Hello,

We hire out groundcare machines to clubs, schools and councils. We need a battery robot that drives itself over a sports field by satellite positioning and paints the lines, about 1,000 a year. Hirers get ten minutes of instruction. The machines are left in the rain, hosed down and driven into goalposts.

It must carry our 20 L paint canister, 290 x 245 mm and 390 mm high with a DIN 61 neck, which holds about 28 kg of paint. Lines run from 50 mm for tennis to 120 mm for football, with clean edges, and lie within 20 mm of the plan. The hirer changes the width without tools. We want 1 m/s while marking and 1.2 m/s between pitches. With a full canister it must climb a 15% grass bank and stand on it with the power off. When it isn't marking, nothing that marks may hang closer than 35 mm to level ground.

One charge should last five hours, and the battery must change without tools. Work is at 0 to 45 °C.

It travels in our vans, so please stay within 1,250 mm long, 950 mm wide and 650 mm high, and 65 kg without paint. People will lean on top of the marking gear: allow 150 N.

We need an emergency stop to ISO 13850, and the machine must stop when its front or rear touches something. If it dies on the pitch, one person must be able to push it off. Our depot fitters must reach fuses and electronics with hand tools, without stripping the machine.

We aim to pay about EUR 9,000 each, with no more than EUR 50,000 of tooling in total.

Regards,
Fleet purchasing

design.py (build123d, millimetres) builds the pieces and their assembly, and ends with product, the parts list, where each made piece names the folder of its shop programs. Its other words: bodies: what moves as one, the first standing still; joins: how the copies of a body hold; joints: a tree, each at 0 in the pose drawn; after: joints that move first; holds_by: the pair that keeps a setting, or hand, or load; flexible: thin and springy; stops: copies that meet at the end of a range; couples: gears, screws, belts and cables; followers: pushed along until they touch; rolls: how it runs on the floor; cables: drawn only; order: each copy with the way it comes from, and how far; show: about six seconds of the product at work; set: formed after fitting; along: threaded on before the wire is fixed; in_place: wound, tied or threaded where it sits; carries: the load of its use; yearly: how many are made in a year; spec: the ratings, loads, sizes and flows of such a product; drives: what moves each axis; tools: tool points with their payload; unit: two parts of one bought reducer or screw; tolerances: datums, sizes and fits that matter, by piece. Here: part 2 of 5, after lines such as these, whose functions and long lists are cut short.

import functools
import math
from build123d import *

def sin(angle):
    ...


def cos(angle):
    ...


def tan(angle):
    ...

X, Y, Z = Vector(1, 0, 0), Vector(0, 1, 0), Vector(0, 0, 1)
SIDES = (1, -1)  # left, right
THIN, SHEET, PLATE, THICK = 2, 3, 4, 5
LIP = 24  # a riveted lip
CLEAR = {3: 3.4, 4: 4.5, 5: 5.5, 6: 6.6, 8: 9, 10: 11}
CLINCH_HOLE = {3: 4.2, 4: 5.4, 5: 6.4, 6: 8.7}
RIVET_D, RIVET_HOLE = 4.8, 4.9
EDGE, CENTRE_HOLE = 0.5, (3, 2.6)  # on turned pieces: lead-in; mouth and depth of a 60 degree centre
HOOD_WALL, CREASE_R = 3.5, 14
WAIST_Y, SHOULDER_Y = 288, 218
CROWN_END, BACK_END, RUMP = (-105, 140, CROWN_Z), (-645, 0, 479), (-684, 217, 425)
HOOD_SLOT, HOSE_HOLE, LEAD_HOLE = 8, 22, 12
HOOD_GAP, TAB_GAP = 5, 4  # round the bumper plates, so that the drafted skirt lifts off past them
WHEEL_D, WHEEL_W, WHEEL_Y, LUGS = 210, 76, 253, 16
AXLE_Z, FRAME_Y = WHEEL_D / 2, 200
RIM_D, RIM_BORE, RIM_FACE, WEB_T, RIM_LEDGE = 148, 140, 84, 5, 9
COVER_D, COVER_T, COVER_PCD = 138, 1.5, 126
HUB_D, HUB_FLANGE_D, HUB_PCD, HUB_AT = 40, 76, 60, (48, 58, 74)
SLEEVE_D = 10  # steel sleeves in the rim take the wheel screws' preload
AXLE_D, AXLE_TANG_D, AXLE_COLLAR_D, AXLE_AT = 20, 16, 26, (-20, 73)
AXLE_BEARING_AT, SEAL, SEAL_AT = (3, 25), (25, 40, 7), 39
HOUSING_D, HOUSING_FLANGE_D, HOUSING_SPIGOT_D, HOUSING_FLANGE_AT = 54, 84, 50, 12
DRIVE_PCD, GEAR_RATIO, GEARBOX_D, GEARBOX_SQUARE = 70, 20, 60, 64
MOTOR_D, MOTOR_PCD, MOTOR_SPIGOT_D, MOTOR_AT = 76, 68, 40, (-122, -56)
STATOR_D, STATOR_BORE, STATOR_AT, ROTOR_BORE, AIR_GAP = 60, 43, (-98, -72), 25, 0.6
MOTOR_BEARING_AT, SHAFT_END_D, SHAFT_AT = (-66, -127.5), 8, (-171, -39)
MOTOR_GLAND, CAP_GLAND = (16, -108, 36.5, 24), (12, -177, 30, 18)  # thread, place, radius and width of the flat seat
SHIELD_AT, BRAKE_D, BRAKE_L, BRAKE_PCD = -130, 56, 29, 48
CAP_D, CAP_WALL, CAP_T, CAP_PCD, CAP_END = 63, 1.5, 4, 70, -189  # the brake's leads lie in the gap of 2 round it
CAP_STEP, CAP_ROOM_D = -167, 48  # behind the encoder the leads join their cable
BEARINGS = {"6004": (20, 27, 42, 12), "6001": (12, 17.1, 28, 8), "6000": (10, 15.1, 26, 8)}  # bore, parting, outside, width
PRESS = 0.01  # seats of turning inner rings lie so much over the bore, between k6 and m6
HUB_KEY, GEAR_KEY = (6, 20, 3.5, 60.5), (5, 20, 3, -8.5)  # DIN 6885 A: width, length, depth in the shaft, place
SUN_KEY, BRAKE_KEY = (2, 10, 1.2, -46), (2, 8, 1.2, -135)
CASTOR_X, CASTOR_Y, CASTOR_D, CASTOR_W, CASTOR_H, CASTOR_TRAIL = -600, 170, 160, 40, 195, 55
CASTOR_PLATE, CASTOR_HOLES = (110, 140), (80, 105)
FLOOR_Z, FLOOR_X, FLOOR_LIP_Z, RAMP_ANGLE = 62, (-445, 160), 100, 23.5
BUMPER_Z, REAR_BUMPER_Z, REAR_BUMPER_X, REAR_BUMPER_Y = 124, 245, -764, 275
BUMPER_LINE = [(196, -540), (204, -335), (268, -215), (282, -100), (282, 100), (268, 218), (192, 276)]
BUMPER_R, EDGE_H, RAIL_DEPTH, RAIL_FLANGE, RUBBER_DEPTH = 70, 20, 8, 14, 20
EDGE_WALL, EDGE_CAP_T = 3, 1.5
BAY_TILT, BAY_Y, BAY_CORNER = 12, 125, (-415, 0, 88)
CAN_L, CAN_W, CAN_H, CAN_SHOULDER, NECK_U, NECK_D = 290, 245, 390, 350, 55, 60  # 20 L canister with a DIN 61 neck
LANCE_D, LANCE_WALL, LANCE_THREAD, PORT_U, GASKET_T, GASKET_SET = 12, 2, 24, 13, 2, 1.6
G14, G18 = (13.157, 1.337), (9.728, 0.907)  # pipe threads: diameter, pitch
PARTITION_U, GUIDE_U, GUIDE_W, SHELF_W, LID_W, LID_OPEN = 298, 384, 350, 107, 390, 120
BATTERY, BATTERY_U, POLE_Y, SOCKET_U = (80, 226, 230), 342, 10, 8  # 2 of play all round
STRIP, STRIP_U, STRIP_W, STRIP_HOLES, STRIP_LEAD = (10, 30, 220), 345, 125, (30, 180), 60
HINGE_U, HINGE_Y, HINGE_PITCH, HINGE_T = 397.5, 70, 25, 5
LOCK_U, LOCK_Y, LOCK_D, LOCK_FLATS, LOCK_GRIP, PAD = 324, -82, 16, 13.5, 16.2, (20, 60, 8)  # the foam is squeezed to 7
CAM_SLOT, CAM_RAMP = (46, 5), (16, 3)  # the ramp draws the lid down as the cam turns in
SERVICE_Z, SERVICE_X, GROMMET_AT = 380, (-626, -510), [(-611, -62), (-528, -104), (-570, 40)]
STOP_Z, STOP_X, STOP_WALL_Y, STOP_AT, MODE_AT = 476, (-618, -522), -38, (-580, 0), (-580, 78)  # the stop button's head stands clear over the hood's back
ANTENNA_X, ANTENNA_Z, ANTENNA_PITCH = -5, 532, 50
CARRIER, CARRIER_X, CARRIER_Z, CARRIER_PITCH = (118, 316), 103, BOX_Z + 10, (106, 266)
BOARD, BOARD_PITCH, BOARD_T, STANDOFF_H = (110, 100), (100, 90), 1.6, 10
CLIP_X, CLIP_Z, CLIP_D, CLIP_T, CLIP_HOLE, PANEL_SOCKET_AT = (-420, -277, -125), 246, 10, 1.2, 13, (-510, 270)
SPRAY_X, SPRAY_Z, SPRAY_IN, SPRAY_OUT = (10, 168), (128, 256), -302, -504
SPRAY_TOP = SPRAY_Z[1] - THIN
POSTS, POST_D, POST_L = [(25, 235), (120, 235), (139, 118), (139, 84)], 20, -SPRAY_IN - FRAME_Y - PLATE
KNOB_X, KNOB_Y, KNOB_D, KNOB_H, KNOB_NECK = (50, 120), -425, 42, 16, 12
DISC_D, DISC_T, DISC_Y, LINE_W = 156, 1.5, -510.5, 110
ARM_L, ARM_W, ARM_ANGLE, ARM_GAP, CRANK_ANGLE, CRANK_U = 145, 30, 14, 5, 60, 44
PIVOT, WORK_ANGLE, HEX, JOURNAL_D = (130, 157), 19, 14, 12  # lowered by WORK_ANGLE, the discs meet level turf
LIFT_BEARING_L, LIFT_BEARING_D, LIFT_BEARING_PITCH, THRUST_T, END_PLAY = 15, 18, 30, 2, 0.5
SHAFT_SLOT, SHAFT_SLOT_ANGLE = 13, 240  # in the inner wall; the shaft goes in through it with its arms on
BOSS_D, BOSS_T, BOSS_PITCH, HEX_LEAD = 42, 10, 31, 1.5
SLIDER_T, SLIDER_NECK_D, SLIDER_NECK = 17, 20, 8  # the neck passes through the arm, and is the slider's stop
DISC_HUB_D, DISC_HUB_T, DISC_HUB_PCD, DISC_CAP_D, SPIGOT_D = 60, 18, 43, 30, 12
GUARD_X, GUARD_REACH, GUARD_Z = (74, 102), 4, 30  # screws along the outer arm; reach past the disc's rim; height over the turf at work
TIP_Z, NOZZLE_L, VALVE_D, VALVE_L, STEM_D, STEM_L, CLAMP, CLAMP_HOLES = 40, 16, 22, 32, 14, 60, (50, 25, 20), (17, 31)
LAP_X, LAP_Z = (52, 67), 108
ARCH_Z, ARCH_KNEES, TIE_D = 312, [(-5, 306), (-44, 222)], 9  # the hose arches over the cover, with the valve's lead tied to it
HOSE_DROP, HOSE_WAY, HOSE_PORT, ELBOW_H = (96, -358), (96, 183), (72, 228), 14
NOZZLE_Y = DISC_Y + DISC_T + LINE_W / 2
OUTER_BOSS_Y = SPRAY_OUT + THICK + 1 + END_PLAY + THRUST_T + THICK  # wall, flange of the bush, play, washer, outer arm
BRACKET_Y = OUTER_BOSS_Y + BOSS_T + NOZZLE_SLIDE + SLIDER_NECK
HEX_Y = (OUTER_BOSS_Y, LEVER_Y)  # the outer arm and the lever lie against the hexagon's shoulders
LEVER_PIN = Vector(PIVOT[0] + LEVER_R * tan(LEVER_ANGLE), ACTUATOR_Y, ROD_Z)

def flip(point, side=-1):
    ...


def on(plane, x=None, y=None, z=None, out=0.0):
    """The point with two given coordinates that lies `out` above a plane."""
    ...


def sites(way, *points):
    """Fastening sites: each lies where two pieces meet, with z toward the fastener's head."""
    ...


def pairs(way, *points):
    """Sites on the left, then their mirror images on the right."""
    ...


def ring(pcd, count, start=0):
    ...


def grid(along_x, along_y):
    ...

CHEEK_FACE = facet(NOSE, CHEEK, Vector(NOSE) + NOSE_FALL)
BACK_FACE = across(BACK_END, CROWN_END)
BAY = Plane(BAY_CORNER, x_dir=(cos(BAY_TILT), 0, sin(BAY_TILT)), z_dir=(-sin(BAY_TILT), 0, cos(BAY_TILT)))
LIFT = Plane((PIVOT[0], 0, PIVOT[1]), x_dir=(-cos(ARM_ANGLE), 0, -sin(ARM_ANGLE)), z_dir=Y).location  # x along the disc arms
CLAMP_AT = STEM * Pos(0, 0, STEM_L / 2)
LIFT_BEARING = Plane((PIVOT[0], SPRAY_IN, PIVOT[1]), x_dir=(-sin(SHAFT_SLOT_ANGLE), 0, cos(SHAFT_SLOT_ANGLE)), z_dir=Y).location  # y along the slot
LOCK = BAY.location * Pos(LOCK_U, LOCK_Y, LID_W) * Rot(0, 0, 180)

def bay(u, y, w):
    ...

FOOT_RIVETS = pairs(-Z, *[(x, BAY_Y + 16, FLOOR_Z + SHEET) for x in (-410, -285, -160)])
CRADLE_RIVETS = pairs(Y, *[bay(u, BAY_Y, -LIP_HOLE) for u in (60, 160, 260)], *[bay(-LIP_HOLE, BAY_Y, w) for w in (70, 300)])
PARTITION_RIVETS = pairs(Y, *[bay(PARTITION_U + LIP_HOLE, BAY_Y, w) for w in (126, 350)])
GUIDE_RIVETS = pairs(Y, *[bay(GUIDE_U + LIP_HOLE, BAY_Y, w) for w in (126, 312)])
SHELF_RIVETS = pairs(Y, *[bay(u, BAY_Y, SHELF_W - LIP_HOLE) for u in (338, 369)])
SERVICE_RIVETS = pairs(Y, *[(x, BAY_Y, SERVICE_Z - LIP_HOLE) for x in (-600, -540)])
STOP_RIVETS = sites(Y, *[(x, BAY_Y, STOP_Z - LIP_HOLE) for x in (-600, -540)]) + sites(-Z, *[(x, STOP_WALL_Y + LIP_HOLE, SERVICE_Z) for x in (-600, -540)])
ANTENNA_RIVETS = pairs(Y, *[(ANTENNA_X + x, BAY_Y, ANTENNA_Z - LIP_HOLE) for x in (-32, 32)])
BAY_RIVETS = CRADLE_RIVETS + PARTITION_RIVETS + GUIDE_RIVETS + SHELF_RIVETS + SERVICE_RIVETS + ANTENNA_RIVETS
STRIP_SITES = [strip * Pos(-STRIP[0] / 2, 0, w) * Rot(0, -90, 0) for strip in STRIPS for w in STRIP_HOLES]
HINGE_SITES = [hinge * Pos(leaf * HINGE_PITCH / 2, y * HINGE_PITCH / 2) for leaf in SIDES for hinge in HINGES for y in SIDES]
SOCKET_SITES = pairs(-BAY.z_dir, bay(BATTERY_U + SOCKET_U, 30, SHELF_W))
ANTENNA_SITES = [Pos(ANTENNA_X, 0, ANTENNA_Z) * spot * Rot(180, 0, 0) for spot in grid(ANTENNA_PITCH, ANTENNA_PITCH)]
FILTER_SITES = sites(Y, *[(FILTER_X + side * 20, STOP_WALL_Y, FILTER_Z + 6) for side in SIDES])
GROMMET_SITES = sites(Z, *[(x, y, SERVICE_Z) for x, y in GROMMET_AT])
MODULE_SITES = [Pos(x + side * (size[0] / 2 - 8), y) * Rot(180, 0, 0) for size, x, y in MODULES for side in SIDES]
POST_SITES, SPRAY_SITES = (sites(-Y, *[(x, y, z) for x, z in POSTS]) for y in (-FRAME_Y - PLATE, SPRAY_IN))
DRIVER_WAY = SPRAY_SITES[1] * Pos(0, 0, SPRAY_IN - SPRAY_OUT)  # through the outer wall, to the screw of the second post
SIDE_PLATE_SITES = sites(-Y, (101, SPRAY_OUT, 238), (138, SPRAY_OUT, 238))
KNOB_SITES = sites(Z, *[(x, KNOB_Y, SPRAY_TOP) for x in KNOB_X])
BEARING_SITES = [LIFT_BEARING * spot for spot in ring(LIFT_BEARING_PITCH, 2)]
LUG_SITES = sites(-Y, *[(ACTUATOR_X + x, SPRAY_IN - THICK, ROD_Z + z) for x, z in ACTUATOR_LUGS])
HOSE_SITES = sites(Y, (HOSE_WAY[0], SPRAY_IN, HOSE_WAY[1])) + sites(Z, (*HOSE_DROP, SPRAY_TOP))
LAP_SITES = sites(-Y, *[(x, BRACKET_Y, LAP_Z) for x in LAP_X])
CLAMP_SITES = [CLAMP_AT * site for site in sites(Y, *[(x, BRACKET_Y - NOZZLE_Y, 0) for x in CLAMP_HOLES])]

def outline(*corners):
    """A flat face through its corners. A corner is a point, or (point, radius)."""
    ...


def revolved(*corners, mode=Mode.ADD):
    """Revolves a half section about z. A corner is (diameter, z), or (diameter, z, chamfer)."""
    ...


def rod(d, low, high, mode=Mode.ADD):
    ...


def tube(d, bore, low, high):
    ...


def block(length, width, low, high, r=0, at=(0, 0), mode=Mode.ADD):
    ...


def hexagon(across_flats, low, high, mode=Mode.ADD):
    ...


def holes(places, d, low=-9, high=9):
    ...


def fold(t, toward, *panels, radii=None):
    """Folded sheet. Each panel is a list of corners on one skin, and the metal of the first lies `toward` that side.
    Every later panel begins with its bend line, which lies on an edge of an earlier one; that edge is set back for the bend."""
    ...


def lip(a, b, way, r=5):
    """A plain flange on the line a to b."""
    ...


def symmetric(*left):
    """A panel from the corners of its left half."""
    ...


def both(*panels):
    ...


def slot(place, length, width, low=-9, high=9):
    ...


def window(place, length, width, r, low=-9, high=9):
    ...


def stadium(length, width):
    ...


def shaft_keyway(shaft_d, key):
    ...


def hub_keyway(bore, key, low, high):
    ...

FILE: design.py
def rail_section():
    """x outward from the plate's edge, y up from its underside; the rail's flange is riveted on top of the plate."""
    top = SHEET + PLATE
    low = top - EDGE_H
    return outline((0, 0), (0, SHEET), (-RAIL_FLANGE, SHEET), (-RAIL_FLANGE, top), (RAIL_DEPTH, top), (RAIL_DEPTH, low), (-2, low), (-2, low + 3), (3, low + 3), (3, 0))


def rubber_outline(w):
    top, tip = SHEET + PLATE, RAIL_DEPTH + RUBBER_DEPTH
    return outline((RAIL_DEPTH + w, top - w), ((tip - w, top - w), 9 - w), ((tip - w, top - EDGE_H + w), 9 - w), (RAIL_DEPTH + w, top - EDGE_H + w))


def rubber_section():
    return rubber_outline(0).cut(rubber_outline(EDGE_WALL)).face()


def make_edge_cap():
    with BuildPart() as cap:
        extrude(rubber_outline(0), EDGE_CAP_T, dir=Z)
        extrude(rubber_outline(EDGE_WALL + 0.05), 6, dir=-Z)  # its plug is glued into the hollow
    return cap.part


def edge_end(end, before, z, side):
    """Where a cap lies on the right (-1) or left (1) end of a safety edge, seen from behind the edge; the left one is turned over."""
    ahead = (Vector(end) - Vector(before)).normalized()
    place = Plane((*end, z), x_dir=ahead.cross(Z) * side, z_dir=ahead).location
    return place * Pos(0, EDGE_H - 2 * (SHEET + PLATE)) if side > 0 else place


def front_edge(section, rivets=()):
    with BuildPart() as edge:
        with BuildLine() as path:
            FilletPolyline(*BUMPER_LINE, radius=BUMPER_R)
        ahead = (Vector(BUMPER_LINE[1]) - Vector(BUMPER_LINE[0])).normalized()
        sweep(Plane(BUMPER_LINE[0], x_dir=ahead.cross(Z), z_dir=-ahead).location * section, path.wire())
        cheek = [on(CHEEK_FACE, y=y, z=BUMPER_Z, out=HOOD_GAP) - Z * BUMPER_Z for y in (240, WAIST_Y)]
        extrude(outline(*cheek, *[point - X * 20 for point in cheek[::-1]]), EDGE_H, both=True, mode=Mode.SUBTRACT)  # the flange is cut back at the hood
        for site in rivets:
            holes([Pos(0, 0, -BUMPER_Z) * site], RIVET_HOLE, 0, PLATE)
    return edge.part


REAR_EDGE = Plane((REAR_BUMPER_X, 0, REAR_BUMPER_Z), x_dir=-X, z_dir=Y).location


def rear_edge(section, rivets=()):
    with BuildPart() as edge:
        extrude(section, REAR_BUMPER_Y, both=True)
        for site in rivets:
            holes([REAR_EDGE.inverse() * site], RIVET_HOLE, 0, PLATE)
    return edge.part


# ---------------------------------------------------------------- Paint bay and battery slot


def bay_side():
    """What both sides share, drawn on the left."""
    y, foot = BAY_Y, FLOOR_Z + SHEET
    rear, front = -LIP - 4, GUIDE_U + LIP + 4
    back = [on(BACK_FACE, x, y, out=-HOOD_WALL - 3) for x in (CROWN_END[0] - 10, SERVICE_X[0] - 2)]
    heel = Vector(-438, y, foot)
    with BuildPart() as side:
        fold(THIN, Y,
             [heel, (-130, y, foot), (bay(front, y, 35), 20), (bay(front, y, 270), 30), ((ANTENNA_X + 50, y, ANTENNA_Z - 34), 8), ((ANTENNA_X + 50, y, ANTENNA_Z), 5),
              ((-76, y, ANTENNA_Z), 8), ((-86, y, back[0].Z), 5), back[0], (back[1], 5), ((back[1].X, y, SERVICE_Z - 28), 8), (bay(rear, y, 270), 30)],
             lip(heel + X * 10, (-142, y, foot), Y * 27))
        holes(BAY_RIVETS + FOOT_RIVETS, RIVET_HOLE)
        holes(STRIP_SITES, CLEAR[4])
    return side.part


def make_left_bay_side():
    with BuildPart() as side:
        add(bay_side())
        holes(STOP_RIVETS[:2], RIVET_HOLE)
    return side.part


def make_right_bay_side():
    with BuildPart() as side:
        mirror(bay_side(), about=Plane.XZ)
    return side.part


def make_bay_cradle():
    y, top = BAY_Y, 360
    with BuildPart() as cradle:
        fold(THIN, -BAY.z_dir, symmetric(bay(0, y, 0), bay(PARTITION_U, y, 0)),
             [bay(0, y, 0), bay(0, -y, 0), bay(0, -y, top), bay(0, y, top)],
             *both(lip(bay(40, y, 0), bay(280, y, 0), BAY.z_dir * -LIP), lip(bay(0, y, 50), bay(0, y, 320), BAY.x_dir * -LIP)))
        holes(CRADLE_RIVETS, RIVET_HOLE)
        holes(pairs(BAY.z_dir, bay(24, 60, 0)), 12)  # drains
    return cradle.part


def bay_wall(u, low, top):
    return [symmetric(bay(u, BAY_Y, low), bay(u, BAY_Y, top)), *both(lip(bay(u, BAY_Y, SHELF_W + 5), bay(u, BAY_Y, top - 18), BAY.x_dir * LIP))]


def make_bay_partition():
    (length, height), (run, rise) = CAM_SLOT, CAM_RAMP
    top, entry = LID_W - LOCK_GRIP + 0.5, LOCK_Y - length / 2
    corners = [(entry, top - height), (entry + length, top - height), (entry + length, top), (entry + run, top), (entry, top + rise)]
    with BuildPart() as wall:
        fold(THIN, BAY.x_dir, *bay_wall(PARTITION_U, 20, LID_W - THIN))
        holes(PARTITION_RIVETS, RIVET_HOLE)
        extrude(outline(*[(bay(PARTITION_U, y, w), 1) for y, w in corners]), THIN, dir=BAY.x_dir, mode=Mode.SUBTRACT)  # for the lock's cam
    return wall.part


def make_battery_guide():
    knee, mouth = bay(GUIDE_U, 112, GUIDE_W), bay(HINGE_U + 2, 112, LID_W)
    with BuildPart() as wall:  # its top flares, to lead the battery in
        fold(THIN, BAY.x_dir, *bay_wall(GUIDE_U, SHELF_W - 5, GUIDE_W), [knee, flip(knee), flip(mouth), mouth], lip(mouth, flip(mouth), BAY.x_dir * 21))
        holes(GUIDE_RIVETS, RIVET_HOLE)
        holes(HINGE_SITES[:4], CLINCH_HOLE[4])
    return wall.part


def make_battery_strip():
    (thick, width, length), x = STRIP, STRIP[0] / 2
    with BuildPart() as strip:
        extrude(outline((-x, 0, 0), (x, 0, 0), (x, 0, length - x * tan(STRIP_LEAD)), (-x, 0, length + x * tan(STRIP_LEAD))), width / 2, both=True)
        holes([Pos(0, 0, w) * Rot(0, 90, 0) for w in STRIP_HOLES], 4)
    return strip.part


def make_battery_shelf():
    ends = [bay(u, BAY_Y, SHELF_W) for u in (PARTITION_U + 10, GUIDE_U - 3)]
    with BuildPart() as shelf:
        fold(THIN, -BAY.z_dir, symmetric(*ends), *both(lip(ends[0] + BAY.x_dir * 18, ends[1], BAY.z_dir * -LIP)))
        holes(SHELF_RIVETS, RIVET_HOLE)
        holes(SOCKET_SITES, CLEAR[4])
        window(BAY.location * Pos(BATTERY_U + SOCKET_U, 0, SHELF_W), 18, 38, 3)
    return shelf.part


def make_battery_lid():
    rear = PARTITION_U - 5
    with BuildPart() as lid:
        fold(THIN, -BAY.z_dir, symmetric(bay(rear + THIN, 120, LID_W), (bay(HINGE_U - 5, 120, LID_W), 5)),
             lip(bay(rear + THIN, 120, LID_W), bay(rear + THIN, -120, LID_W), BAY.z_dir * 12))  # stiffens it, and takes a finger
        holes(HINGE_SITES[4:], CLINCH_HOLE[4])
        with BuildSketch(Plane(LOCK)):
            Circle(LOCK_D / 2 + 0.1)
            Rectangle(2 * LOCK_D, LOCK_FLATS + 0.2, mode=Mode.INTERSECT)
        extrude(amount=-THIN, mode=Mode.SUBTRACT)
    return lid.part


def make_service_deck():
    (rear, front), y, z = SERVICE_X, BAY_Y, SERVICE_Z
    with BuildPart() as deck:
        fold(THIN, -Z, symmetric((rear + THIN, y, z), (front - THIN, y, z)), *[lip((x, y - 5, z), (x, 5 - y, z), Z * 14) for x in (rear + THIN, front - THIN)],
             *both(lip((rear + 12, y, z), (front - 12, y, z), -Z * LIP)))
        holes(SERVICE_RIVETS + STOP_RIVETS[2:], RIVET_HOLE)
        holes(GROMMET_SITES, LEAD_HOLE)
    return deck.part


def make_stop_bracket():
    (rear, front), y = STOP_X, STOP_WALL_Y
    with BuildPart() as bracket:
        fold(THIN, -Z, [(rear, y, STOP_Z), (front, y, STOP_Z), (front, BAY_Y, STOP_Z), (rear, BAY_Y, STOP_Z)], lip((rear, BAY_Y, STOP_Z), (front, BAY_Y, STOP_Z), -Z * LIP),
             [(rear, y, STOP_Z), (front, y, STOP_Z), (front, y, SERVICE_Z), (rear, y, SERVICE_Z)], lip((rear, y, SERVICE_Z), (front, y, SERVICE_Z), Y * LIP))
        holes(STOP_RIVETS, RIVET_HOLE)
        holes([Pos(*at, STOP_Z) for at in (STOP_AT, MODE_AT)], 22.3)  # to IEC 60947-5-1
        window(Pos(MODE_AT[0] + 11, MODE_AT[1], STOP_Z), 3.9, 3.2, 0)  # keys the mode switch
        holes(FILTER_SITES, CLEAR[4])
    return bracket.part


def make_antenna_plate():
    ends = [Vector(ANTENNA_X + side * 58, BAY_Y, ANTENNA_Z) for side in SIDES]
    with BuildPart() as plate:  # the antenna's ground plane
        fold(THIN, -Z, symmetric(*ends), *both(lip(ends[0] - X * 12, ends[1] + X * 12, -Z * LIP)))
        holes(ANTENNA_RIVETS, RIVET_HOLE)
        holes(ANTENNA_SITES, CLEAR[4])
        holes([Pos(ANTENNA_X, 0, ANTENNA_Z)], 18)
    return plate.part


def make_lance_head():
    ports, low = ring(2 * PORT_U, 2), -LANCE_THREAD
    with BuildPart() as head:  # lies on the canister's neck, under its screw ring
        revolved((0, low), (47, low, 1), (47, 0), (56, 0), (56, 3), (46, 3), (46, 14, EDGE), (0, 14))
        holes(ports, G14[0], 4, 15)
        holes(ports, 11.8, 1.5, 4)
        holes(ports[1:], LANCE_D, low, 1.5)  # the lance screws into the rear port
        holes(ports[:1], 8, low, 1.5)
        holes([Pos(0, 16)], 3, low, 15)  # vent
    return head.part


def make_lance():
    with BuildPart() as lance:
        tube(LANCE_D, LANCE_D - 2 * LANCE_WALL, 20 - CAN_H, 0)
    return lance.part


def make_carrier_plate():
    with BuildPart() as plate:
        block(*CARRIER, 0, THIN, 5)
        holes(grid(*CARRIER_PITCH) + MODULE_SITES, CLEAR[4])
        holes(grid(*BOARD_PITCH), CLINCH_HOLE[3])
    return plate.part


def make_control_board():
    with BuildPart() as board:
        block(*BOARD, 0, BOARD_T)
        holes(grid(*BOARD_PITCH), 3.2)
    return board.part


# ---------------------------------------------------------------- Wheel drive: z runs outward along the axle


def make_axle():
    (inner, outer), width = AXLE_BEARING_AT, BEARINGS["6004"][3]
    (start, end), seat = AXLE_AT, AXLE_D + PRESS
    with BuildPart() as axle:
        revolved((0, start), (AXLE_TANG_D, start, EDGE), (AXLE_TANG_D, inner), (seat, inner, EDGE), (seat, inner + width), (AXLE_COLLAR_D, inner + width),
                 (AXLE_COLLAR_D, outer), (seat, outer), (seat, outer + width + 1), (AXLE_D - 0.04, outer + width + 2), (AXLE_D - 0.04, end, EDGE),
                 (8, end), (8, end - 18), (0, end - 18))
        shaft_keyway(AXLE_TANG_D, GEAR_KEY)
        shaft_keyway(AXLE_D, HUB_KEY)
    return axle.part


def make_axle_housing():
    seat, shoulder, end = BEARINGS["6004"][2], AXLE_BEARING_AT[1] + BEARINGS["6004"][3], SEAL_AT + SEAL[2]
    with BuildPart() as housing:
        revolved((seat, 0.4, EDGE), (HOUSING_SPIGOT_D, 0.4, EDGE), (HOUSING_SPIGOT_D, PLATE), (HOUSING_FLANGE_D, PLATE, EDGE), (HOUSING_FLANGE_D, HOUSING_FLANGE_AT, EDGE),
                 (HOUSING_D, HOUSING_FLANGE_AT), (HOUSING_D, end, 1), (SEAL[1], end, EDGE), (SEAL[1], SEAL_AT), (36, SEAL_AT), (36, shoulder), (seat, shoulder))
        holes(ring(DRIVE_PCD, 4, 45), CLEAR[6], 0, 20)
    return housing.part


def make_seal_sleeve():
    low, high = AXLE_BEARING_AT[1] + BEARINGS["6004"][3], HUB_AT[0]
    with BuildPart() as sleeve:
        revolved((AXLE_D + 0.05, low, 0.3), (SEAL[0], low, 0.3), (SEAL[0], high, EDGE), (AXLE_D + 0.05, high, 0.3))
    return sleeve.part


def make_wheel_hub():
    back, face, end = HUB_AT
    with BuildPart() as hub:
        revolved((AXLE_D, back, EDGE), (HUB_FLANGE_D, back, EDGE), (HUB_FLANGE_D, face, EDGE), (HUB_D - 0.1, face), (HUB_D - 0.1, end, 1), (AXLE_D, end, EDGE))
        hub_keyway(AXLE_D, HUB_KEY, back, end)
        holes(ring(HUB_PCD, 4, 45), 6, back, face)
    return hub.part


COVER_DISH = [(0, 0), (17, 0), (24, 4), (55, 7), (COVER_D / 2, 7)]  # the inner skin, as (radius, depth)


def make_wheel_cover():
    with BuildPart() as cover:
        with BuildSketch(Plane.XZ):
            with BuildLine():
                FilletPolyline(*COVER_DISH, radius=6)
                offset(amount=COVER_T, side=Side.RIGHT, kind=Kind.INTERSECTION)
            make_face()
        revolve(axis=Axis.Z)
        holes(ring(COVER_PCD, 6), CLEAR[4])
    return cover.part


def gland_place(gland):
    """On the rear side of a drive, facing out."""
    return Pos(-gland[2], 0, gland[1]) * Rot(0, -90, 0)


def gland_seat(gland):
    window(gland_place(gland), gland[3], 40, 0, 0, 5)
    holes([gland_place(gland)], gland[0], -10, 1)


def make_motor_housing():
    (rear, front), seat, bore = MOTOR_AT, BEARINGS["6001"][2], STATOR_D + 0.05  # the stator is bonded
    wall, lip_at = MOTOR_BEARING_AT[0], MOTOR_BEARING_AT[0] + BEARINGS["6001"][3]
    with BuildPart() as housing:
        revolved((bore, rear, EDGE), (MOTOR_D, rear, EDGE), (MOTOR_D, front, EDGE), (MOTOR_SPIGOT_D - 0.04, front), (MOTOR_SPIGOT_D - 0.04, front + 2, EDGE), (22, front + 2),
                 (22, lip_at), (seat, lip_at), (seat, wall, EDGE), (STATOR_D - 3, wall), (STATOR_D - 3, STATOR_AT[1]), (bore, STATOR_AT[1]))
        holes(ring(MOTOR_PCD, 4), 4, front - 12, front)
        holes(ring(CAP_PCD, 4, 45), 3, rear, rear + 10)
        gland_seat(MOTOR_GLAND)
    return housing.part


def make_motor_shield():
    seat, top = BEARINGS["6000"][2], MOTOR_BEARING_AT[1] + BEARINGS["6000"][3]
    floor = MOTOR_BEARING_AT[1] - 0.3
    with BuildPart() as shield:  # the brake's disc rubs on its back
        revolved((20, SHIELD_AT), (MOTOR_D, SHIELD_AT, EDGE), (MOTOR_D, MOTOR_AT[0], EDGE), (STATOR_D, MOTOR_AT[0]), (STATOR_D, top, EDGE), (seat, top, EDGE), (seat, floor), (20, floor))
        holes(ring(CAP_PCD, 4, 45), CLEAR[3], SHIELD_AT, top)
        holes(ring(BRAKE_PCD, 3, 30), 3, SHIELD_AT, top)
    return shield.part


def make_motor_cap():
    bore, flange = CAP_D - 2 * CAP_WALL, SHIELD_AT - CAP_T
    with BuildPart() as cap:
        revolved((0, CAP_END), (CAP_D, CAP_END, 1), (CAP_D, flange), (MOTOR_D, flange, EDGE), (MOTOR_D, SHIELD_AT, EDGE), (bore, SHIELD_AT, EDGE),
                 (bore, CAP_STEP), (CAP_ROOM_D, CAP_STEP, 1), (CAP_ROOM_D, CAP_END + CAP_T), (0, CAP_END + CAP_T))
        holes(ring(CAP_PCD, 4, 45), CLEAR[3], flange, SHIELD_AT)
        gland_seat(CAP_GLAND)
    return cap.part


def make_rotor_shaft():
    (tail, nose), (front, rear) = SHAFT_AT, MOTOR_BEARING_AT
    big, small, seat, collar = BEARINGS["6001"], BEARINGS["6000"], ROTOR_BORE - 0.04, STATOR_AT[1] + 2  # the rotor is bonded
    with BuildPart() as shaft:
        revolved((0, tail + CENTRE_HOLE[1]), (CENTRE_HOLE[0], tail), (SHAFT_END_D, tail, EDGE), (SHAFT_END_D, rear - 1), (small[0] + PRESS, rear - 1, 0.3), (small[0] + PRESS, rear + small[3]),
                 (14, rear + small[3]), (14, STATOR_AT[0] - 3), (seat, STATOR_AT[0] - 3, EDGE), (seat, collar), (29, collar), (29, collar + 2), (16, collar + 2), (16, front),
                 (big[0] + PRESS, front), (big[0] + PRESS, front + big[3] + 1, EDGE), (SHAFT_END_D, front + big[3] + 1), (SHAFT_END_D, nose, EDGE), (0, nose))
        shaft_keyway(SHAFT_END_D, SUN_KEY)
        shaft_keyway(SHAFT_END_D, BRAKE_KEY)
    return shaft.part


# ---------------------------------------------------------------- Spray module


def make_spray_post():
    with BuildPart() as post:
        revolved((0, 14), (6, 14), (6, 0), (POST_D, 0, EDGE), (POST_D, POST_L, EDGE), (6, POST_L), (6, POST_L - 14), (0, POST_L - 14))
    return post.part


def make_spray_frame():
    top, front = SPRAY_TOP, SPRAY_X[1] - 12
    inner = [(30, top, 0), (front, top, 0), (front, top - 14, 0), (front + 8, top - 22, 6), (front + 8, 136, 10), (151, 122, 6), (151, 72, 8), (127, 72, 8), (127, 128, 0), (92, 152, 15),
             (70, 194, 12), (10, 194, 6), (10, 226, 6), (20, top - 10, 4), (30, top - 10, 0)]
    outer = [(88, top, 0), (front, top, 0), (front, 138, 8), (108, 138, 8), (88, 215, 20)]
    with BuildPart() as frame:
        fold(THICK, -Z,
             [(30, SPRAY_IN, top), (front, SPRAY_IN, top), (front, SPRAY_OUT, top), (30, SPRAY_OUT, top)],
             [((x, SPRAY_IN, z), r) for x, z, r in inner], [((x, SPRAY_OUT, z), r) for x, z, r in outer])
        holes(SPRAY_SITES, CLEAR[6])
        holes([DRIVER_WAY], 8)
        holes(KNOB_SITES, 6)
        holes(SIDE_PLATE_SITES + LUG_SITES, 5)
        holes(BEARING_SITES, 4)
        holes([LIFT_BEARING], LIFT_BEARING_D + 0.2)
        window(LIFT_BEARING * Pos(0, 20), SHAFT_SLOT, 40, 0)
        holes(sites(Y, (PIVOT[0], SPRAY_OUT, PIVOT[1])), JOURNAL_D + 2)
        holes(HOSE_SITES, HOSE_HOLE)
    return frame.part


def make_spray_side_plate():
    (rear, front), low, top = SPRAY_X, SPRAY_Z[0], SPRAY_TOP - 1
    with BuildPart() as plate:
        with BuildSketch():
            add(outline((front - 3, low), ((front - 3, top), 8), ((rear + 14, top), 4), ((rear + 3, top - 17), 4), ((rear + 3, 200), 2), ((50, 187), 90), ((85, 165), 14),
                        ((91, 144), 40), ((102, low), 2)))
        extrude(amount=THIN)
        holes([Pos(site.position.X, site.position.Z) for site in SIDE_PLATE_SITES], CLEAR[5])
    return plate.part


def make_spray_cover():
    (rear, front), (low, top) = SPRAY_X, SPRAY_Z
    left, right = SPRAY_IN + 4, SPRAY_OUT - 4
    with BuildPart() as cover:
        fold(THIN, -Z, [(rear + 12, left, top), (front, left, top), (front, right, top), (rear + 12, right, top)],
             lip((front, left, top), (front, right, top), Z * (low - top), 3),
             lip((rear + 12, left, top), (rear + 12, right, top), Vector(-cos(58), 0, -sin(58)) * 22, 3), radii={1: 7, 2: 4})
        holes(KNOB_SITES, CLEAR[6])
        slot(Pos(HOSE_DROP[0], left, top) * Rot(0, 0, 90), 2 * (left - HOSE_DROP[1]) + HOSE_HOLE + 6, HOSE_HOLE + 6)  # lifts off past the hose
    return cover.part


def make_lift_shaft():
    (low, high), corners = HEX_Y, HEX + 2 * HEX_LEAD
    with BuildPart() as shaft:
        hexagon(HEX, low, high)
        revolved((0, low), (corners, low, HEX_LEAD), (corners, high, HEX_LEAD), (0, high), mode=Mode.INTERSECT)
        for start, end in ((low, SPRAY_OUT + END_PLAY), (high, SPRAY_IN + 1.5)):
            revolved((0, start), (JOURNAL_D - 0.05, start), (JOURNAL_D - 0.05, end, EDGE), (0, end))
    return shaft.part


def make_lift_bearing():
    with BuildPart() as bearing:
        revolved((JOURNAL_D + 0.1, 4, EDGE), (42, 4, EDGE), (42, 0), (LIFT_BEARING_D, 0), (LIFT_BEARING_D, -LIFT_BEARING_L, EDGE), (JOURNAL_D + 0.1, -LIFT_BEARING_L, EDGE))
        holes(ring(LIFT_BEARING_PITCH, 2), CLEAR[4])
    return bearing.part


def turned_boss(length, neck=0):
    """A boss before its hexagon is broached, with a lead-in at each end of its bore."""
    back = [(SLIDER_NECK_D, -neck, EDGE), (SLIDER_NECK_D, 0)] if neck else []
    with BuildPart() as boss:
        revolved((HEX, -neck, HEX_LEAD), *back, (BOSS_D, 0, EDGE), (BOSS_D, length, EDGE), (HEX, length, HEX_LEAD))
    return boss.part


def make_arm_boss():
    with BuildPart() as boss:
        add(turned_boss(BOSS_T))
        hexagon(HEX + 0.1, 0, BOSS_T, Mode.SUBTRACT)
        holes(ring(BOSS_PITCH, 2), 4, 0, BOSS_T)
        holes([Pos(0, 0, BOSS_T / 2) * Rot(90, 0, 0)], 5, 0, BOSS_D)
    return boss.part


def make_slider():
    with BuildPart() as slider:  # acetal, so that it runs dry on the hexagon; it is pushed by its thumb screw
        add(turned_boss(SLIDER_T, SLIDER_NECK))
        hexagon(HEX + 0.2, -SLIDER_NECK, SLIDER_T, Mode.SUBTRACT)
        holes(ring(BOSS_PITCH, 2), 4, 0, SLIDER_T)
        holes([Pos(0, 0, SLIDER_T / 2) * Rot(90, 0, 0)], 6, 0, BOSS_D)  # for a heat-set insert
    return slider.part


def boss_end(z, bore, t=THICK):
    """The round end of an arm that is screwed to a boss."""
    rod(BOSS_D, z, z + t)
    holes([Pos(0, 0, z)], bore + 0.3)
    holes([Pos(0, 0, z) * spot for spot in ring(BOSS_PITCH, 2)], CLEAR[4])


def disc_end(z):
    with Locations((ARM_L, 0)):
        rod(DISC_HUB_D - 4, z, z + THICK)
    holes([Pos(ARM_L, 0, z)], 20)
    holes([Pos(ARM_L, 0, z) * spot for spot in ring(DISC_HUB_PCD, 2, 90)], 4)


def make_outer_arm():
    crank = DISC_Y - ARM_GAP - OUTER_BOSS_Y
    knee, half = CRANK_U - crank / tan(CRANK_ANGLE), ARM_W / 2
    with BuildPart() as arm:
        fold(THICK, -Z, symmetric((0, half, 0), (CRANK_U, half, 0)),
             [(CRANK_U, half, 0), (CRANK_U, -half, 0), (knee, -half, crank), (knee, half, crank)],
             [(knee, half, crank), (knee, -half, crank), (ARM_L, -half, crank), (ARM_L, half, crank)])
        boss_end(-THICK, JOURNAL_D)
        disc_end(crank - THICK)
        holes([Pos(x, 0, crank) for x in GUARD_X], 4)
    return arm.part


def make_disc_guard():
    side, low = DISC_D / 2 + GUARD_REACH, GUARD_Z - DISC_D / 2
    place = Pos(ARM_L, 0) * Rot(0, 0, ARM_ANGLE + WORK_ANGLE)
    with BuildPart() as guard:  # its lower edge lies level at work
        extrude(place * outline(((side, low), 12), ((side, side), side - 2), ((-side, side), side - 2), ((-side, low), 12)), SHEET, dir=-Z)
        holes([Pos(ARM_L, 0)], DISC_HUB_D + 2)
        holes([Pos(x, 0) for x in GUARD_X], CLEAR[4])
    return guard.part


def make_inner_arm():
    with BuildPart() as arm:
        block(ARM_L, ARM_W, 0, THICK, at=(ARM_L / 2, 0))
        boss_end(0, SLIDER_NECK_D)
        disc_end(0)
    return arm.part


def in_lift(x, z):
    """A point of the side view, in the arms' own coordinates."""
    point = Plane(LIFT).to_local_coords(Vector(x, 0, z))
    return Vector(point.X, point.Y)


def make_lift_lever():
    with BuildPart() as lever:  # only leans on the actuator's pin, so that the discs ride up over bumps
        tip = in_lift(LEVER_PIN.X, LEVER_PIN.Z)
        up = tip.normalized()
        aft = up.cross(Z)
        face = tip - aft * 2.5
        extrude(outline(aft * 16, (face - up * 16, 20), (face + up * 10, 3), (face + up * 10 - aft * 12, 5), -aft * 18), SHEET, dir=Z)
        boss_end(0, JOURNAL_D, SHEET)
    return lever.part


def make_nozzle_arm():
    with BuildPart() as arm:
        corners = [(PIVOT[0] - 10, PIVOT[1] + 13, 0), (LAP_X[0] - 9, LAP_Z + 18, 5), (LAP_X[0] - 9, LAP_Z - 8, 3), (LAP_X[1] + 11, LAP_Z - 8, 3),
                   (LAP_X[1] + 11, LAP_Z + 14, 6), (PIVOT[0] + 6, PIVOT[1] - 14, 0)]
        extrude(outline(*[(in_lift(x, z), r) for x, z, r in corners]), THICK, dir=Z)
        boss_end(0, SLIDER_NECK_D)
        holes([Pos(in_lift(x, LAP_Z)) for x in LAP_X], CLEAR[4])
    return arm.part


def make_nozzle_bracket():
    head = [((CLAMP_AT * Pos(x, 0, z)).position, r) for x, z, r in ((40, 10, 6), (9, 10, 3), (9, -9, 3), (22, -14, 10))]
    with BuildPart() as bracket:
        with BuildSketch():
            add(outline(((LAP_X[1] + 9, LAP_Z - 8), 3), ((LAP_X[1] + 9, LAP_Z + 14), 3), ((LAP_X[0] + 4, LAP_Z + 22), 10), *[((p.X, p.Z), r) for p, r in head], ((LAP_X[0] - 12, LAP_Z - 8), 6)))
        extrude(amount=THICK)
        for places, d in ((LAP_SITES, 4), (CLAMP_SITES, CLEAR[4])):
            holes([Pos(site.position.X, site.position.Z) for site in places], d)
    return bracket.part


CLAMP_MIDDLE = (CLAMP[0] / 2 - 13, BRACKET_Y - NOZZLE_Y - CLAMP[1] / 2)  # from the stem's axis


def make_nozzle_clamp():
    with BuildPart() as clamp:
        block(*CLAMP[:2], -CLAMP[2] / 2, CLAMP[2] / 2, at=CLAMP_MIDDLE)
        holes([Pos()], STEM_D + 0.1, -20, 20)
        holes([Rot(0, -90, 0)], 5, 0, 20)
        holes([CLAMP_AT.inverse() * site for site in CLAMP_SITES], 4, -10, 1)
    return clamp.part


def make_nozzle_stem():
    with BuildPart() as stem:  # G1/8 at both ends
        revolved((G18[0], 0), (STEM_D, 0, EDGE), (STEM_D, STEM_L, EDGE), (G18[0], STEM_L), (G18[0], STEM_L - 9), (8.8, STEM_L - 9), (8.8, 9), (G18[0], 9))
    return stem.part


def make_edge_disc():
    with BuildPart() as disc:
        tube(DISC_D, SPIGOT_D + 0.2, -DISC_T, 0)
    return disc.part


HUB_BACK = ARM_GAP + THICK  # where a disc's bearing housing lies on its arm
HUB_FRONT = HUB_BACK + 2 * BEARINGS["6000"][3]


def make_disc_spindle():
    bore = BEARINGS["6000"][0]
    with BuildPart() as spindle:
        revolved((5, 0.2 - DISC_T), (SPIGOT_D, 0.2 - DISC_T, 0.3), (SPIGOT_D, 0), (32, 0, 0.3), (32, ARM_GAP - 1, EDGE), (14, ARM_GAP - 1), (14, HUB_BACK),
                 (bore, HUB_BACK), (bore, HUB_FRONT - 0.2, EDGE), (5, HUB_FRONT - 0.2))
    return spindle.part


def make_disc_housing():
    seat, top = BEARINGS["6000"][2], HUB_BACK + DISC_HUB_T
    with BuildPart() as housing:
        revolved((seat, HUB_BACK, EDGE), (DISC_HUB_D, HUB_BACK, EDGE), (DISC_HUB_D, top, 1), (20, top), (20, HUB_FRONT + 0.2), (seat, HUB_FRONT + 0.2))
        with Locations(*[Pos(0, 0, top) * spot for spot in ring(DISC_HUB_PCD, 2, 90)]):
            CounterSinkHole(CLEAR[4] / 2, 4.5, counter_sink_angle=90)
    return housing.part


def make_disc_cap():
    with BuildPart() as cap:
        low, top = HUB_FRONT + 3, HUB_FRONT + 6
        revolved((CLEAR[5], HUB_FRONT), (14, HUB_FRONT, 0.3), (14, low), (DISC_CAP_D, low, 0.3), (DISC_CAP_D, top, EDGE), (11.2, top), (CLEAR[5], top - (11.2 - CLEAR[5]) / 2))
    return cap.part


# ---------------------------------------------------------------- Standard parts

ACROSS_FLATS = {4: 7, 6: 10, 10: 16}
SOCKET = {3: 2, 4: 2.5, 5: 3, 6: 4, 8: 5}


def shank(d, length):
    revolved((0, 0), (d, 0), (d, -length, d / 10), (0, -length))

@functools.cache
def make_button_screw(d, length):
    head, height = (1.9 if d < 6 else 1.75) * d, 0.55 * d
    with BuildPart() as screw:
        with BuildSketch(Plane.XZ):
            with BuildLine():
                Polyline((0.4 * d, height), (0, height), (0, 0), (head / 2, 0), (head / 2, 0.15 * height))
                RadiusArc((head / 2, 0.15 * height), (0.4 * d, height), -0.6 * head)
            make_face()
        revolve(axis=Axis.Z)
        shank(d, length)
        hexagon(SOCKET[d], 0.4 * height, height, Mode.SUBTRACT)
    return screw.part


@functools.cache
def make_cap_screw(d, length):
    head = 1.5 * d + 1
    with BuildPart() as screw:
        revolved((0, 0), (head, 0), (head, d, d / 10), (0, d))
        shank(d, length)
        hexagon(SOCKET[d] + d / 6, 0.45 * d, d, Mode.SUBTRACT)
    return screw.part


def make_sunk_screw(d, length):
    with BuildPart() as screw:
        revolved((0, 0), (2.24 * d, 0), (d, -0.62 * d), (d, -length, d / 10), (0, -length))
        hexagon(SOCKET[d], -0.44 * d, 0, Mode.SUBTRACT)
    return screw.part


def make_set_screw(d, length):
    with BuildPart() as screw:
        shank(d, length)
        hexagon(d / 2, -0.6 * d, 0, Mode.SUBTRACT)
    return screw.part


def make_hexagon_bolt(d, length):
    with BuildPart() as bolt:
        hexagon(ACROSS_FLATS[d], 0, 0.64 * d)
        shank(d, length)
    return bolt.part


def make_lock_nut(d, height, total):
    with BuildPart() as nut:
        hexagon(ACROSS_FLATS[d], 0, height)
        revolved((0, height), (0.94 * ACROSS_FLATS[d], height), (0.94 * ACROSS_FLATS[d], total, d / 10), (0, total))
        rod(d, 0, total, Mode.SUBTRACT)
    return nut.part


@functools.cache
def make_ring(d, bore, height):
    """A washer or a spacer."""
    with BuildPart() as part:
        tube(d, bore, 0, height)
    return part.part


def make_inner_ring(size):
    bore, parting, _, width = BEARINGS[size]
    with BuildPart() as part:
        revolved((bore, 0, 0.3), (parting, 0), (parting, width), (bore, width, 0.3))
    return part.part


def make_outer_ring(size):
    _, parting, outside, width = BEARINGS[size]
    with BuildPart() as part:
        revolved((parting + 0.1, 0), (outside, 0, 0.3), (outside, width, 0.3), (parting + 0.1, width))
    return part.part


@functools.cache
def make_clinch_nut(d):
    body, height = {4: (7.9, 2), 5: (8.7, 2), 6: (11, 4)}[d]
    with BuildPart() as nut:
        revolved((d, -0.9), (CLINCH_HOLE[d], -0.9), (CLINCH_HOLE[d], 0), (body, 0), (body, height), (d, height))
    return nut.part


@functools.cache
def make_blind_rivet(grip):
    with BuildPart() as rivet:
        revolved((3, 2), (6.5, 1.6), (10.1, 0.7), (10.1, 0), (RIVET_D, 0), (RIVET_D, -grip), (7, -grip - 0.3), (7, -grip - 2.5), (5, -grip - RIVET_D),
                 (4.4, -grip - 6.7), (0, -grip - 6.7), (0, 0.6), (3, 0.6))
    return rivet.part


def make_insert():
    with BuildPart() as insert:
        tube(6, 5, -8, 0)
    return insert.part


def make_key(key):
    with BuildPart() as part:
        extrude(stadium(key[1], key[0]), key[0], dir=Z)
    return part.part


def make_flanged_bush(bore, length):
    with BuildPart() as bush:
        revolved((bore, 1), (bore + 8, 1), (bore + 8, 0), (bore + 2, 0), (bore + 2, 1 - length), (bore, 1 - length))
    return bush.part


def make_gland(d):
    flats, height, bore = {12: (15, 22, 6.6), 16: (19, 25, 10)}[d]
    with BuildPart() as gland:
        hexagon(flats, 0, 3.5)
        revolved((0, -8), (d, -8), (d, 0), (0.8 * flats, 0), (0.8 * flats, 5.5), (1.12 * flats, 5.5), (1.12 * flats, height - 6), (0.8 * flats, height), (0, height))
        rod(bore, -8, height, Mode.SUBTRACT)
    return gland.part


def make_grommet(hole, bore, sheet):
    d, flange = {12: 16, 22: 25}[hole], max(2, sheet - 1)
    with BuildPart() as grommet:
        with Locations((0, 0, flange / 2), (0, 0, -sheet - flange / 2)):
            Cylinder(d / 2, flange)
        fillet(grommet.edges(), 0.8)
        rod(hole, -sheet, 0)
        rod(bore, -sheet - flange, flange, Mode.SUBTRACT)
    return grommet.part


def make_cable_clip():
    with BuildPart() as clip:
        block(CLIP_HOLE + 5, 10, 0, 2 * CLIP_T, at=((CLIP_HOLE + 5) / 2, 0))
        with Locations(Pos(0, 0, CLIP_D / 2 + CLIP_T) * Rot(90, 0, 0)):
            rod(CLIP_D + 2 * CLIP_T - 0.02, -5, 5)
            rod(CLIP_D, -5, 5, Mode.SUBTRACT)
        holes([Pos(CLIP_HOLE, 0)], 4.4)
    return clip.part


def make_cable_tie():
    with BuildPart() as tie:
        tube(TIE_D + 2, TIE_D, -1.25, 1.25)
        block(3.6, 5, -2.35, 2.35, 1, at=(TIE_D / 2 + 2, 0))
    return tie.part


def make_thumb_screw():
    with BuildPart() as screw:
        revolved((0, 0), (20, 0, 0.4), (20, 4, 0.4), (0, 4))
        shank(5, 16)
    return screw.part


def make_star_knob():
    with BuildPart() as knob:
        top = KNOB_NECK + KNOB_H
        revolved((0, 0), (26, 0, 1), (26, KNOB_NECK), (KNOB_D, KNOB_NECK, 1), (KNOB_D, top, 1.5), (0, top))
        holes(ring(KNOB_D + 1, 24), 3, KNOB_NECK, top)  # knurl
        shank(6, 10)
    return knob.part


def make_rubber_mount(d, thread):
    with BuildPart() as mount:
        revolved((thread, 0), (d, 0), (d, 2), (d - 1, 2), (d - 1, d - 2), (d, d - 2), (d, d), (thread, d), (thread, d - thread), (0, d - thread), (0, thread), (thread, thread))
    return mount.part


def make_clevis_pin():
    with BuildPart() as pin:
        revolved((0, 1.6), (8, 1.6, EDGE), (8, 0), (5, 0), (5, -10.2), (4, -10.2), (4, -10.95), (5, -10.95), (5, -12.5, EDGE), (0, -12.5))
    return pin.part


def make_e_clip():
    with BuildPart() as clip:
        tube(9, 4, 0, 0.7)
        block(9, 3.4, 0, 0.7, at=(4.5, 0), mode=Mode.SUBTRACT)
    return clip.part


# ---------------------------------------------------------------- Bought units of the drive


def make_gearbox_case():
    back, flange = MOTOR_AT[1], MOTOR_AT[1] + 6
    with BuildPart() as case:
        block(GEARBOX_SQUARE, GEARBOX_SQUARE, -10, 0, 5)
        revolved((0, 2.8), (41.95, 2.8, 0.3), (41.95, 0), (GEARBOX_D, 0), (GEARBOX_D, flange), (MOTOR_D, flange), (MOTOR_D, back), (0, back))
        revolved((0, 3), (31, 3), (31, -23), (51, -23), (51, -37.8), (17, -37.8), (17, back + 2.2), (MOTOR_SPIGOT_D, back + 2.2), (MOTOR_SPIGOT_D, back), (0, back), mode=Mode.SUBTRACT)
        holes(ring(DRIVE_PCD, 4, 45), 6, -10, 0)
        holes(ring(MOTOR_PCD, 4), CLEAR[4], back, flange)
    return case.part


def make_gearbox_carrier():
    with BuildPart() as carrier:
        floor = AXLE_AT[0] - 1
        revolved((AXLE_TANG_D + 0.02, 1, EDGE), (30, 1), (30, -23.3), (50, -23.3), (50, -37.5), (0, -37.5), (0, floor), (AXLE_TANG_D + 0.02, floor))
        hub_keyway(AXLE_TANG_D, GEAR_KEY, floor, 1)
    return carrier.part


def make_gearbox_sun():
    with BuildPart() as sun:
        tube(16.5, SHAFT_END_D + 0.02, -53.5, -38)
        hub_keyway(SHAFT_END_D, SUN_KEY, -53.5, -38)
    return sun.part


def make_stator():
    rear, front = STATOR_AT
    with BuildPart() as stator:
        revolved((STATOR_BORE, rear), (46, rear), (46, rear - 5, 1), (56, rear - 5, 1), (56, rear), (STATOR_D, rear), (STATOR_D, front),
                 (56, front), (56, front + 5, 1), (46, front + 5, 1), (46, front), (STATOR_BORE, front))
    return stator.part


def make_magnet_ring():
    with BuildPart() as rotor:
        tube(STATOR_BORE - 2 * AIR_GAP, ROTOR_BORE, STATOR_AT[0] - 2, STATOR_AT[1] + 2)
    return rotor.part


def make_brake_body():
    with BuildPart() as body:
        tube(BRAKE_D, 15, SHIELD_AT - BRAKE_L, SHIELD_AT - 5.2)
        with Locations(*ring(BRAKE_PCD, 3, 30)):
            rod(5.5, SHIELD_AT - 6, SHIELD_AT)
        holes(ring(BRAKE_PCD, 3, 30), 3.2, SHIELD_AT - BRAKE_L, SHIELD_AT)
    return body.part


def make_brake_disc():
    face, bore = SHIELD_AT - 0.1, SHAFT_END_D + 0.02
    with BuildPart() as disc:
        revolved((bore, face), (40.5, face), (40.5, face - 5), (14, face - 5), (14, face - 10), (bore, face - 10))
        hub_keyway(SHAFT_END_D, BRAKE_KEY, face - 10, face)
    return disc.part


def make_encoder_reader():
    face = SHIELD_AT - BRAKE_L
    with BuildPart() as reader:
        revolved((21, face), (BRAKE_D, face), (BRAKE_D, face - 2), (36, face - 2), (36, face - 13, 1), (21, face - 13))
        holes(ring(BRAKE_PCD, 3, 30), 3.2, face - 2, face)
    return reader.part


def make_encoder_ring():
    with BuildPart() as wheel:
        tube(20, SHAFT_END_D + 0.04, SHAFT_AT[0] + 1, SHAFT_AT[0] + 9)
    return wheel.part


def make_shaft_seal():
    bore, d, width = SEAL
    with BuildPart() as seal:
        revolved((d, 0, 0.4), (d, width, 0.4), (bore, width), (bore, 2), (bore + 3, 2), (bore + 3, width - 2), (d - 3, width - 2), (d - 3, 0))
    return seal.part


RIM_RIB = RIM_D + 16, WHEEL_Y - FRAME_Y - 10, WHEEL_Y - FRAME_Y + 10  # it keys the tyre


def make_tyre():
    middle = WHEEL_Y - FRAME_Y
    inner, outer = middle - WHEEL_W / 2, middle + WHEEL_W / 2
    with BuildPart() as tyre:
        revolve(outline((RIM_D / 2, 0, inner + 3), ((WHEEL_D / 2 - 18, 0, inner), 30), ((WHEEL_D / 2, 0, inner), 9), ((WHEEL_D / 2, 0, outer), 9),
                        ((WHEEL_D / 2 - 18, 0, outer), 30), (RIM_D / 2, 0, outer - 3)), Axis.Z)
        grooves = [Rot(0, 0, (k + side / 4) * 360 / LUGS) * Pos(WHEEL_D / 2, 0, middle + side * (WHEEL_W / 4 + 7)) * Rot(side * 20, 0, 0) for k in range(LUGS) for side in SIDES]
        with Locations(*grooves):
            Box(16, 20, WHEEL_W / 2 + 10, mode=Mode.SUBTRACT)
        rod(*RIM_RIB, mode=Mode.SUBTRACT)
    return tyre.part


def make_rim():
    inner, web = WHEEL_Y - FRAME_Y - WHEEL_W / 2 + 3, HUB_AT[1]
    with BuildPart() as rim:
        revolved((RIM_BORE, inner), (RIM_D, inner), (RIM_D, RIM_FACE + 4), (RIM_BORE, RIM_FACE + 4), (RIM_BORE, RIM_FACE), (112, RIM_FACE), (112, RIM_FACE - RIM_LEDGE), (RIM_BORE, RIM_FACE - RIM_LEDGE),
                 (RIM_BORE, web + WEB_T), (HUB_D, web + WEB_T), (HUB_D, web, EDGE), (RIM_BORE, web))
        tube(RIM_RIB[0], RIM_D, *RIM_RIB[1:])
        holes(ring(HUB_PCD, 4, 45), SLEEVE_D, web, web + WEB_T)
        holes(ring(COVER_PCD, 6), 4, RIM_FACE - RIM_LEDGE, RIM_FACE)
    return rim.part


# ---------------------------------------------------------------- Castors

CASTOR_AXLE = Pos(-CASTOR_TRAIL, 0, CASTOR_D / 2 - CASTOR_H) * Rot(90, 0, 0)
CASTOR_HUB, CASTOR_RACE, CASTOR_CROWN = 59, 86, -18


def make_castor_plate():
    with BuildPart() as plate:
        block(*CASTOR_PLATE, -PLATE, 0, 10)
        holes(grid(*CASTOR_HOLES), CLEAR[10])
        pin = CASTOR_CROWN - PLATE - 0.2  # the king pin is riveted under the fork
        revolved((0, -PLATE), (62, -PLATE), (79, -10.3), (14, -10.3), (14, pin), (21, pin), (14.4, pin - 3.6), (0, pin - 3.6))
    return plate.part


def make_castor_fork():
    axle = CASTOR_AXLE.position
    with BuildPart() as fork:
        with BuildSketch(Plane.YZ):
            with Locations((0, CASTOR_CROWN - CASTOR_H)):
                RectangleRounded(CASTOR_HUB + 2 * PLATE, 2 * CASTOR_H, 10)
                RectangleRounded(CASTOR_HUB, 2 * (CASTOR_H - PLATE), 6, mode=Mode.SUBTRACT)
        extrude(amount=CASTOR_D, both=True)
        side = [(CASTOR_RACE / 2, 0, CASTOR_CROWN), (-CASTOR_RACE / 2 - 8, 0, CASTOR_CROWN), ((axle.X - 16, 0, axle.Z - 16), 12), ((axle.X + 9, 0, axle.Z - 16), 14), (CASTOR_RACE / 2, 0, CASTOR_CROWN - 14)]
        extrude(outline(*side), CASTOR_D, both=True, mode=Mode.INTERSECT)
        revolved((0, CASTOR_CROWN), (CASTOR_RACE, CASTOR_CROWN), (79, -10.6), (0, -10.6))
        rod(14.2, -30, 0, Mode.SUBTRACT)
        with Locations(CASTOR_AXLE):
            rod(12, -CASTOR_HUB / 2 - 14, CASTOR_HUB / 2 + 14)
        for way in SIDES:  # the axle bolt's head and nut
            with BuildSketch(Plane(axle + Y * way * (CASTOR_HUB / 2 + PLATE), X, Y * way)):
                RegularPolygon(9.5, 6, major_radius=False)
            extrude(amount=8)
    return fork.part


CASTOR_RIM = [(108, CASTOR_W / 2 - 1.2), (108, 6), (118, 6)]  # the hub's rib keys the tread


def make_castor_wheel():
    seat = [(108, CASTOR_W / 2), *CASTOR_RIM[1:]]
    with BuildPart() as wheel:
        revolve(outline(*[(d / 2, 0, z) for d, z in seat[::-1]], *[((CASTOR_D / 2, 0, side * CASTOR_W / 2), 6.4) for side in SIDES], *[(d / 2, 0, -z) for d, z in seat]), Axis.Z)
    return wheel.part


def make_castor_hub():
    end = CASTOR_HUB / 2 - 0.2
    half = [(12.2, end), (26, end), (32, 9), (96, 9), (100, CASTOR_RIM[0][1]), *CASTOR_RIM]
    with BuildPart() as hub:
        revolved(*half, *[(d, -z) for d, z in half[::-1]])
    return hub.part


# ---------------------------------------------------------------- Bought units of the paint circuit

CAN_U = 1  # from the bay's back wall
COUPLING_H, COUPLING_REACH = 74, 24  # the couplings stand out over the hood's back
PUMP_AXIS, PUMP_HEAD_Y = 34, -58


def make_canister():
    top = CAN_H - 10
    with BuildPart() as can:
        for wall, mode in ((0, Mode.ADD), (1.8, Mode.SUBTRACT)):
            with BuildPart(mode=mode) as body:
                block(CAN_L - 2 * wall, CAN_W - 2 * wall, wall, CAN_SHOULDER - wall, at=(CAN_L / 2, 0))
                fillet(body.edges(), 22 - wall)
        with Locations((NECK_U, 0)):
            rod(NECK_D, CAN_SHOULDER - 1, top)
            rod(48, CAN_SHOULDER - 5, top, Mode.SUBTRACT)
        grip = [((110, 0, CAN_SHOULDER - 1), 0), ((122, 0, CAN_H), 14), ((238, 0, CAN_H), 14), ((250, 0, CAN_SHOULDER - 1), 0),
                ((234, 0, CAN_SHOULDER - 1), 0), ((226, 0, CAN_H - 13), 6), ((134, 0, CAN_H - 13), 6), ((126, 0, CAN_SHOULDER - 1), 0)]
        extrude(outline(*grip), 13, both=True)
    return can.part


def make_screw_ring():
    with BuildPart() as cap:
        revolved((NECK_D, -17), (72, -17, 1), (72, 7, 2), (47, 7), (47, 3), (NECK_D, 3))
        holes(ring(74, 16), 5, -17, 7)
    return cap.part
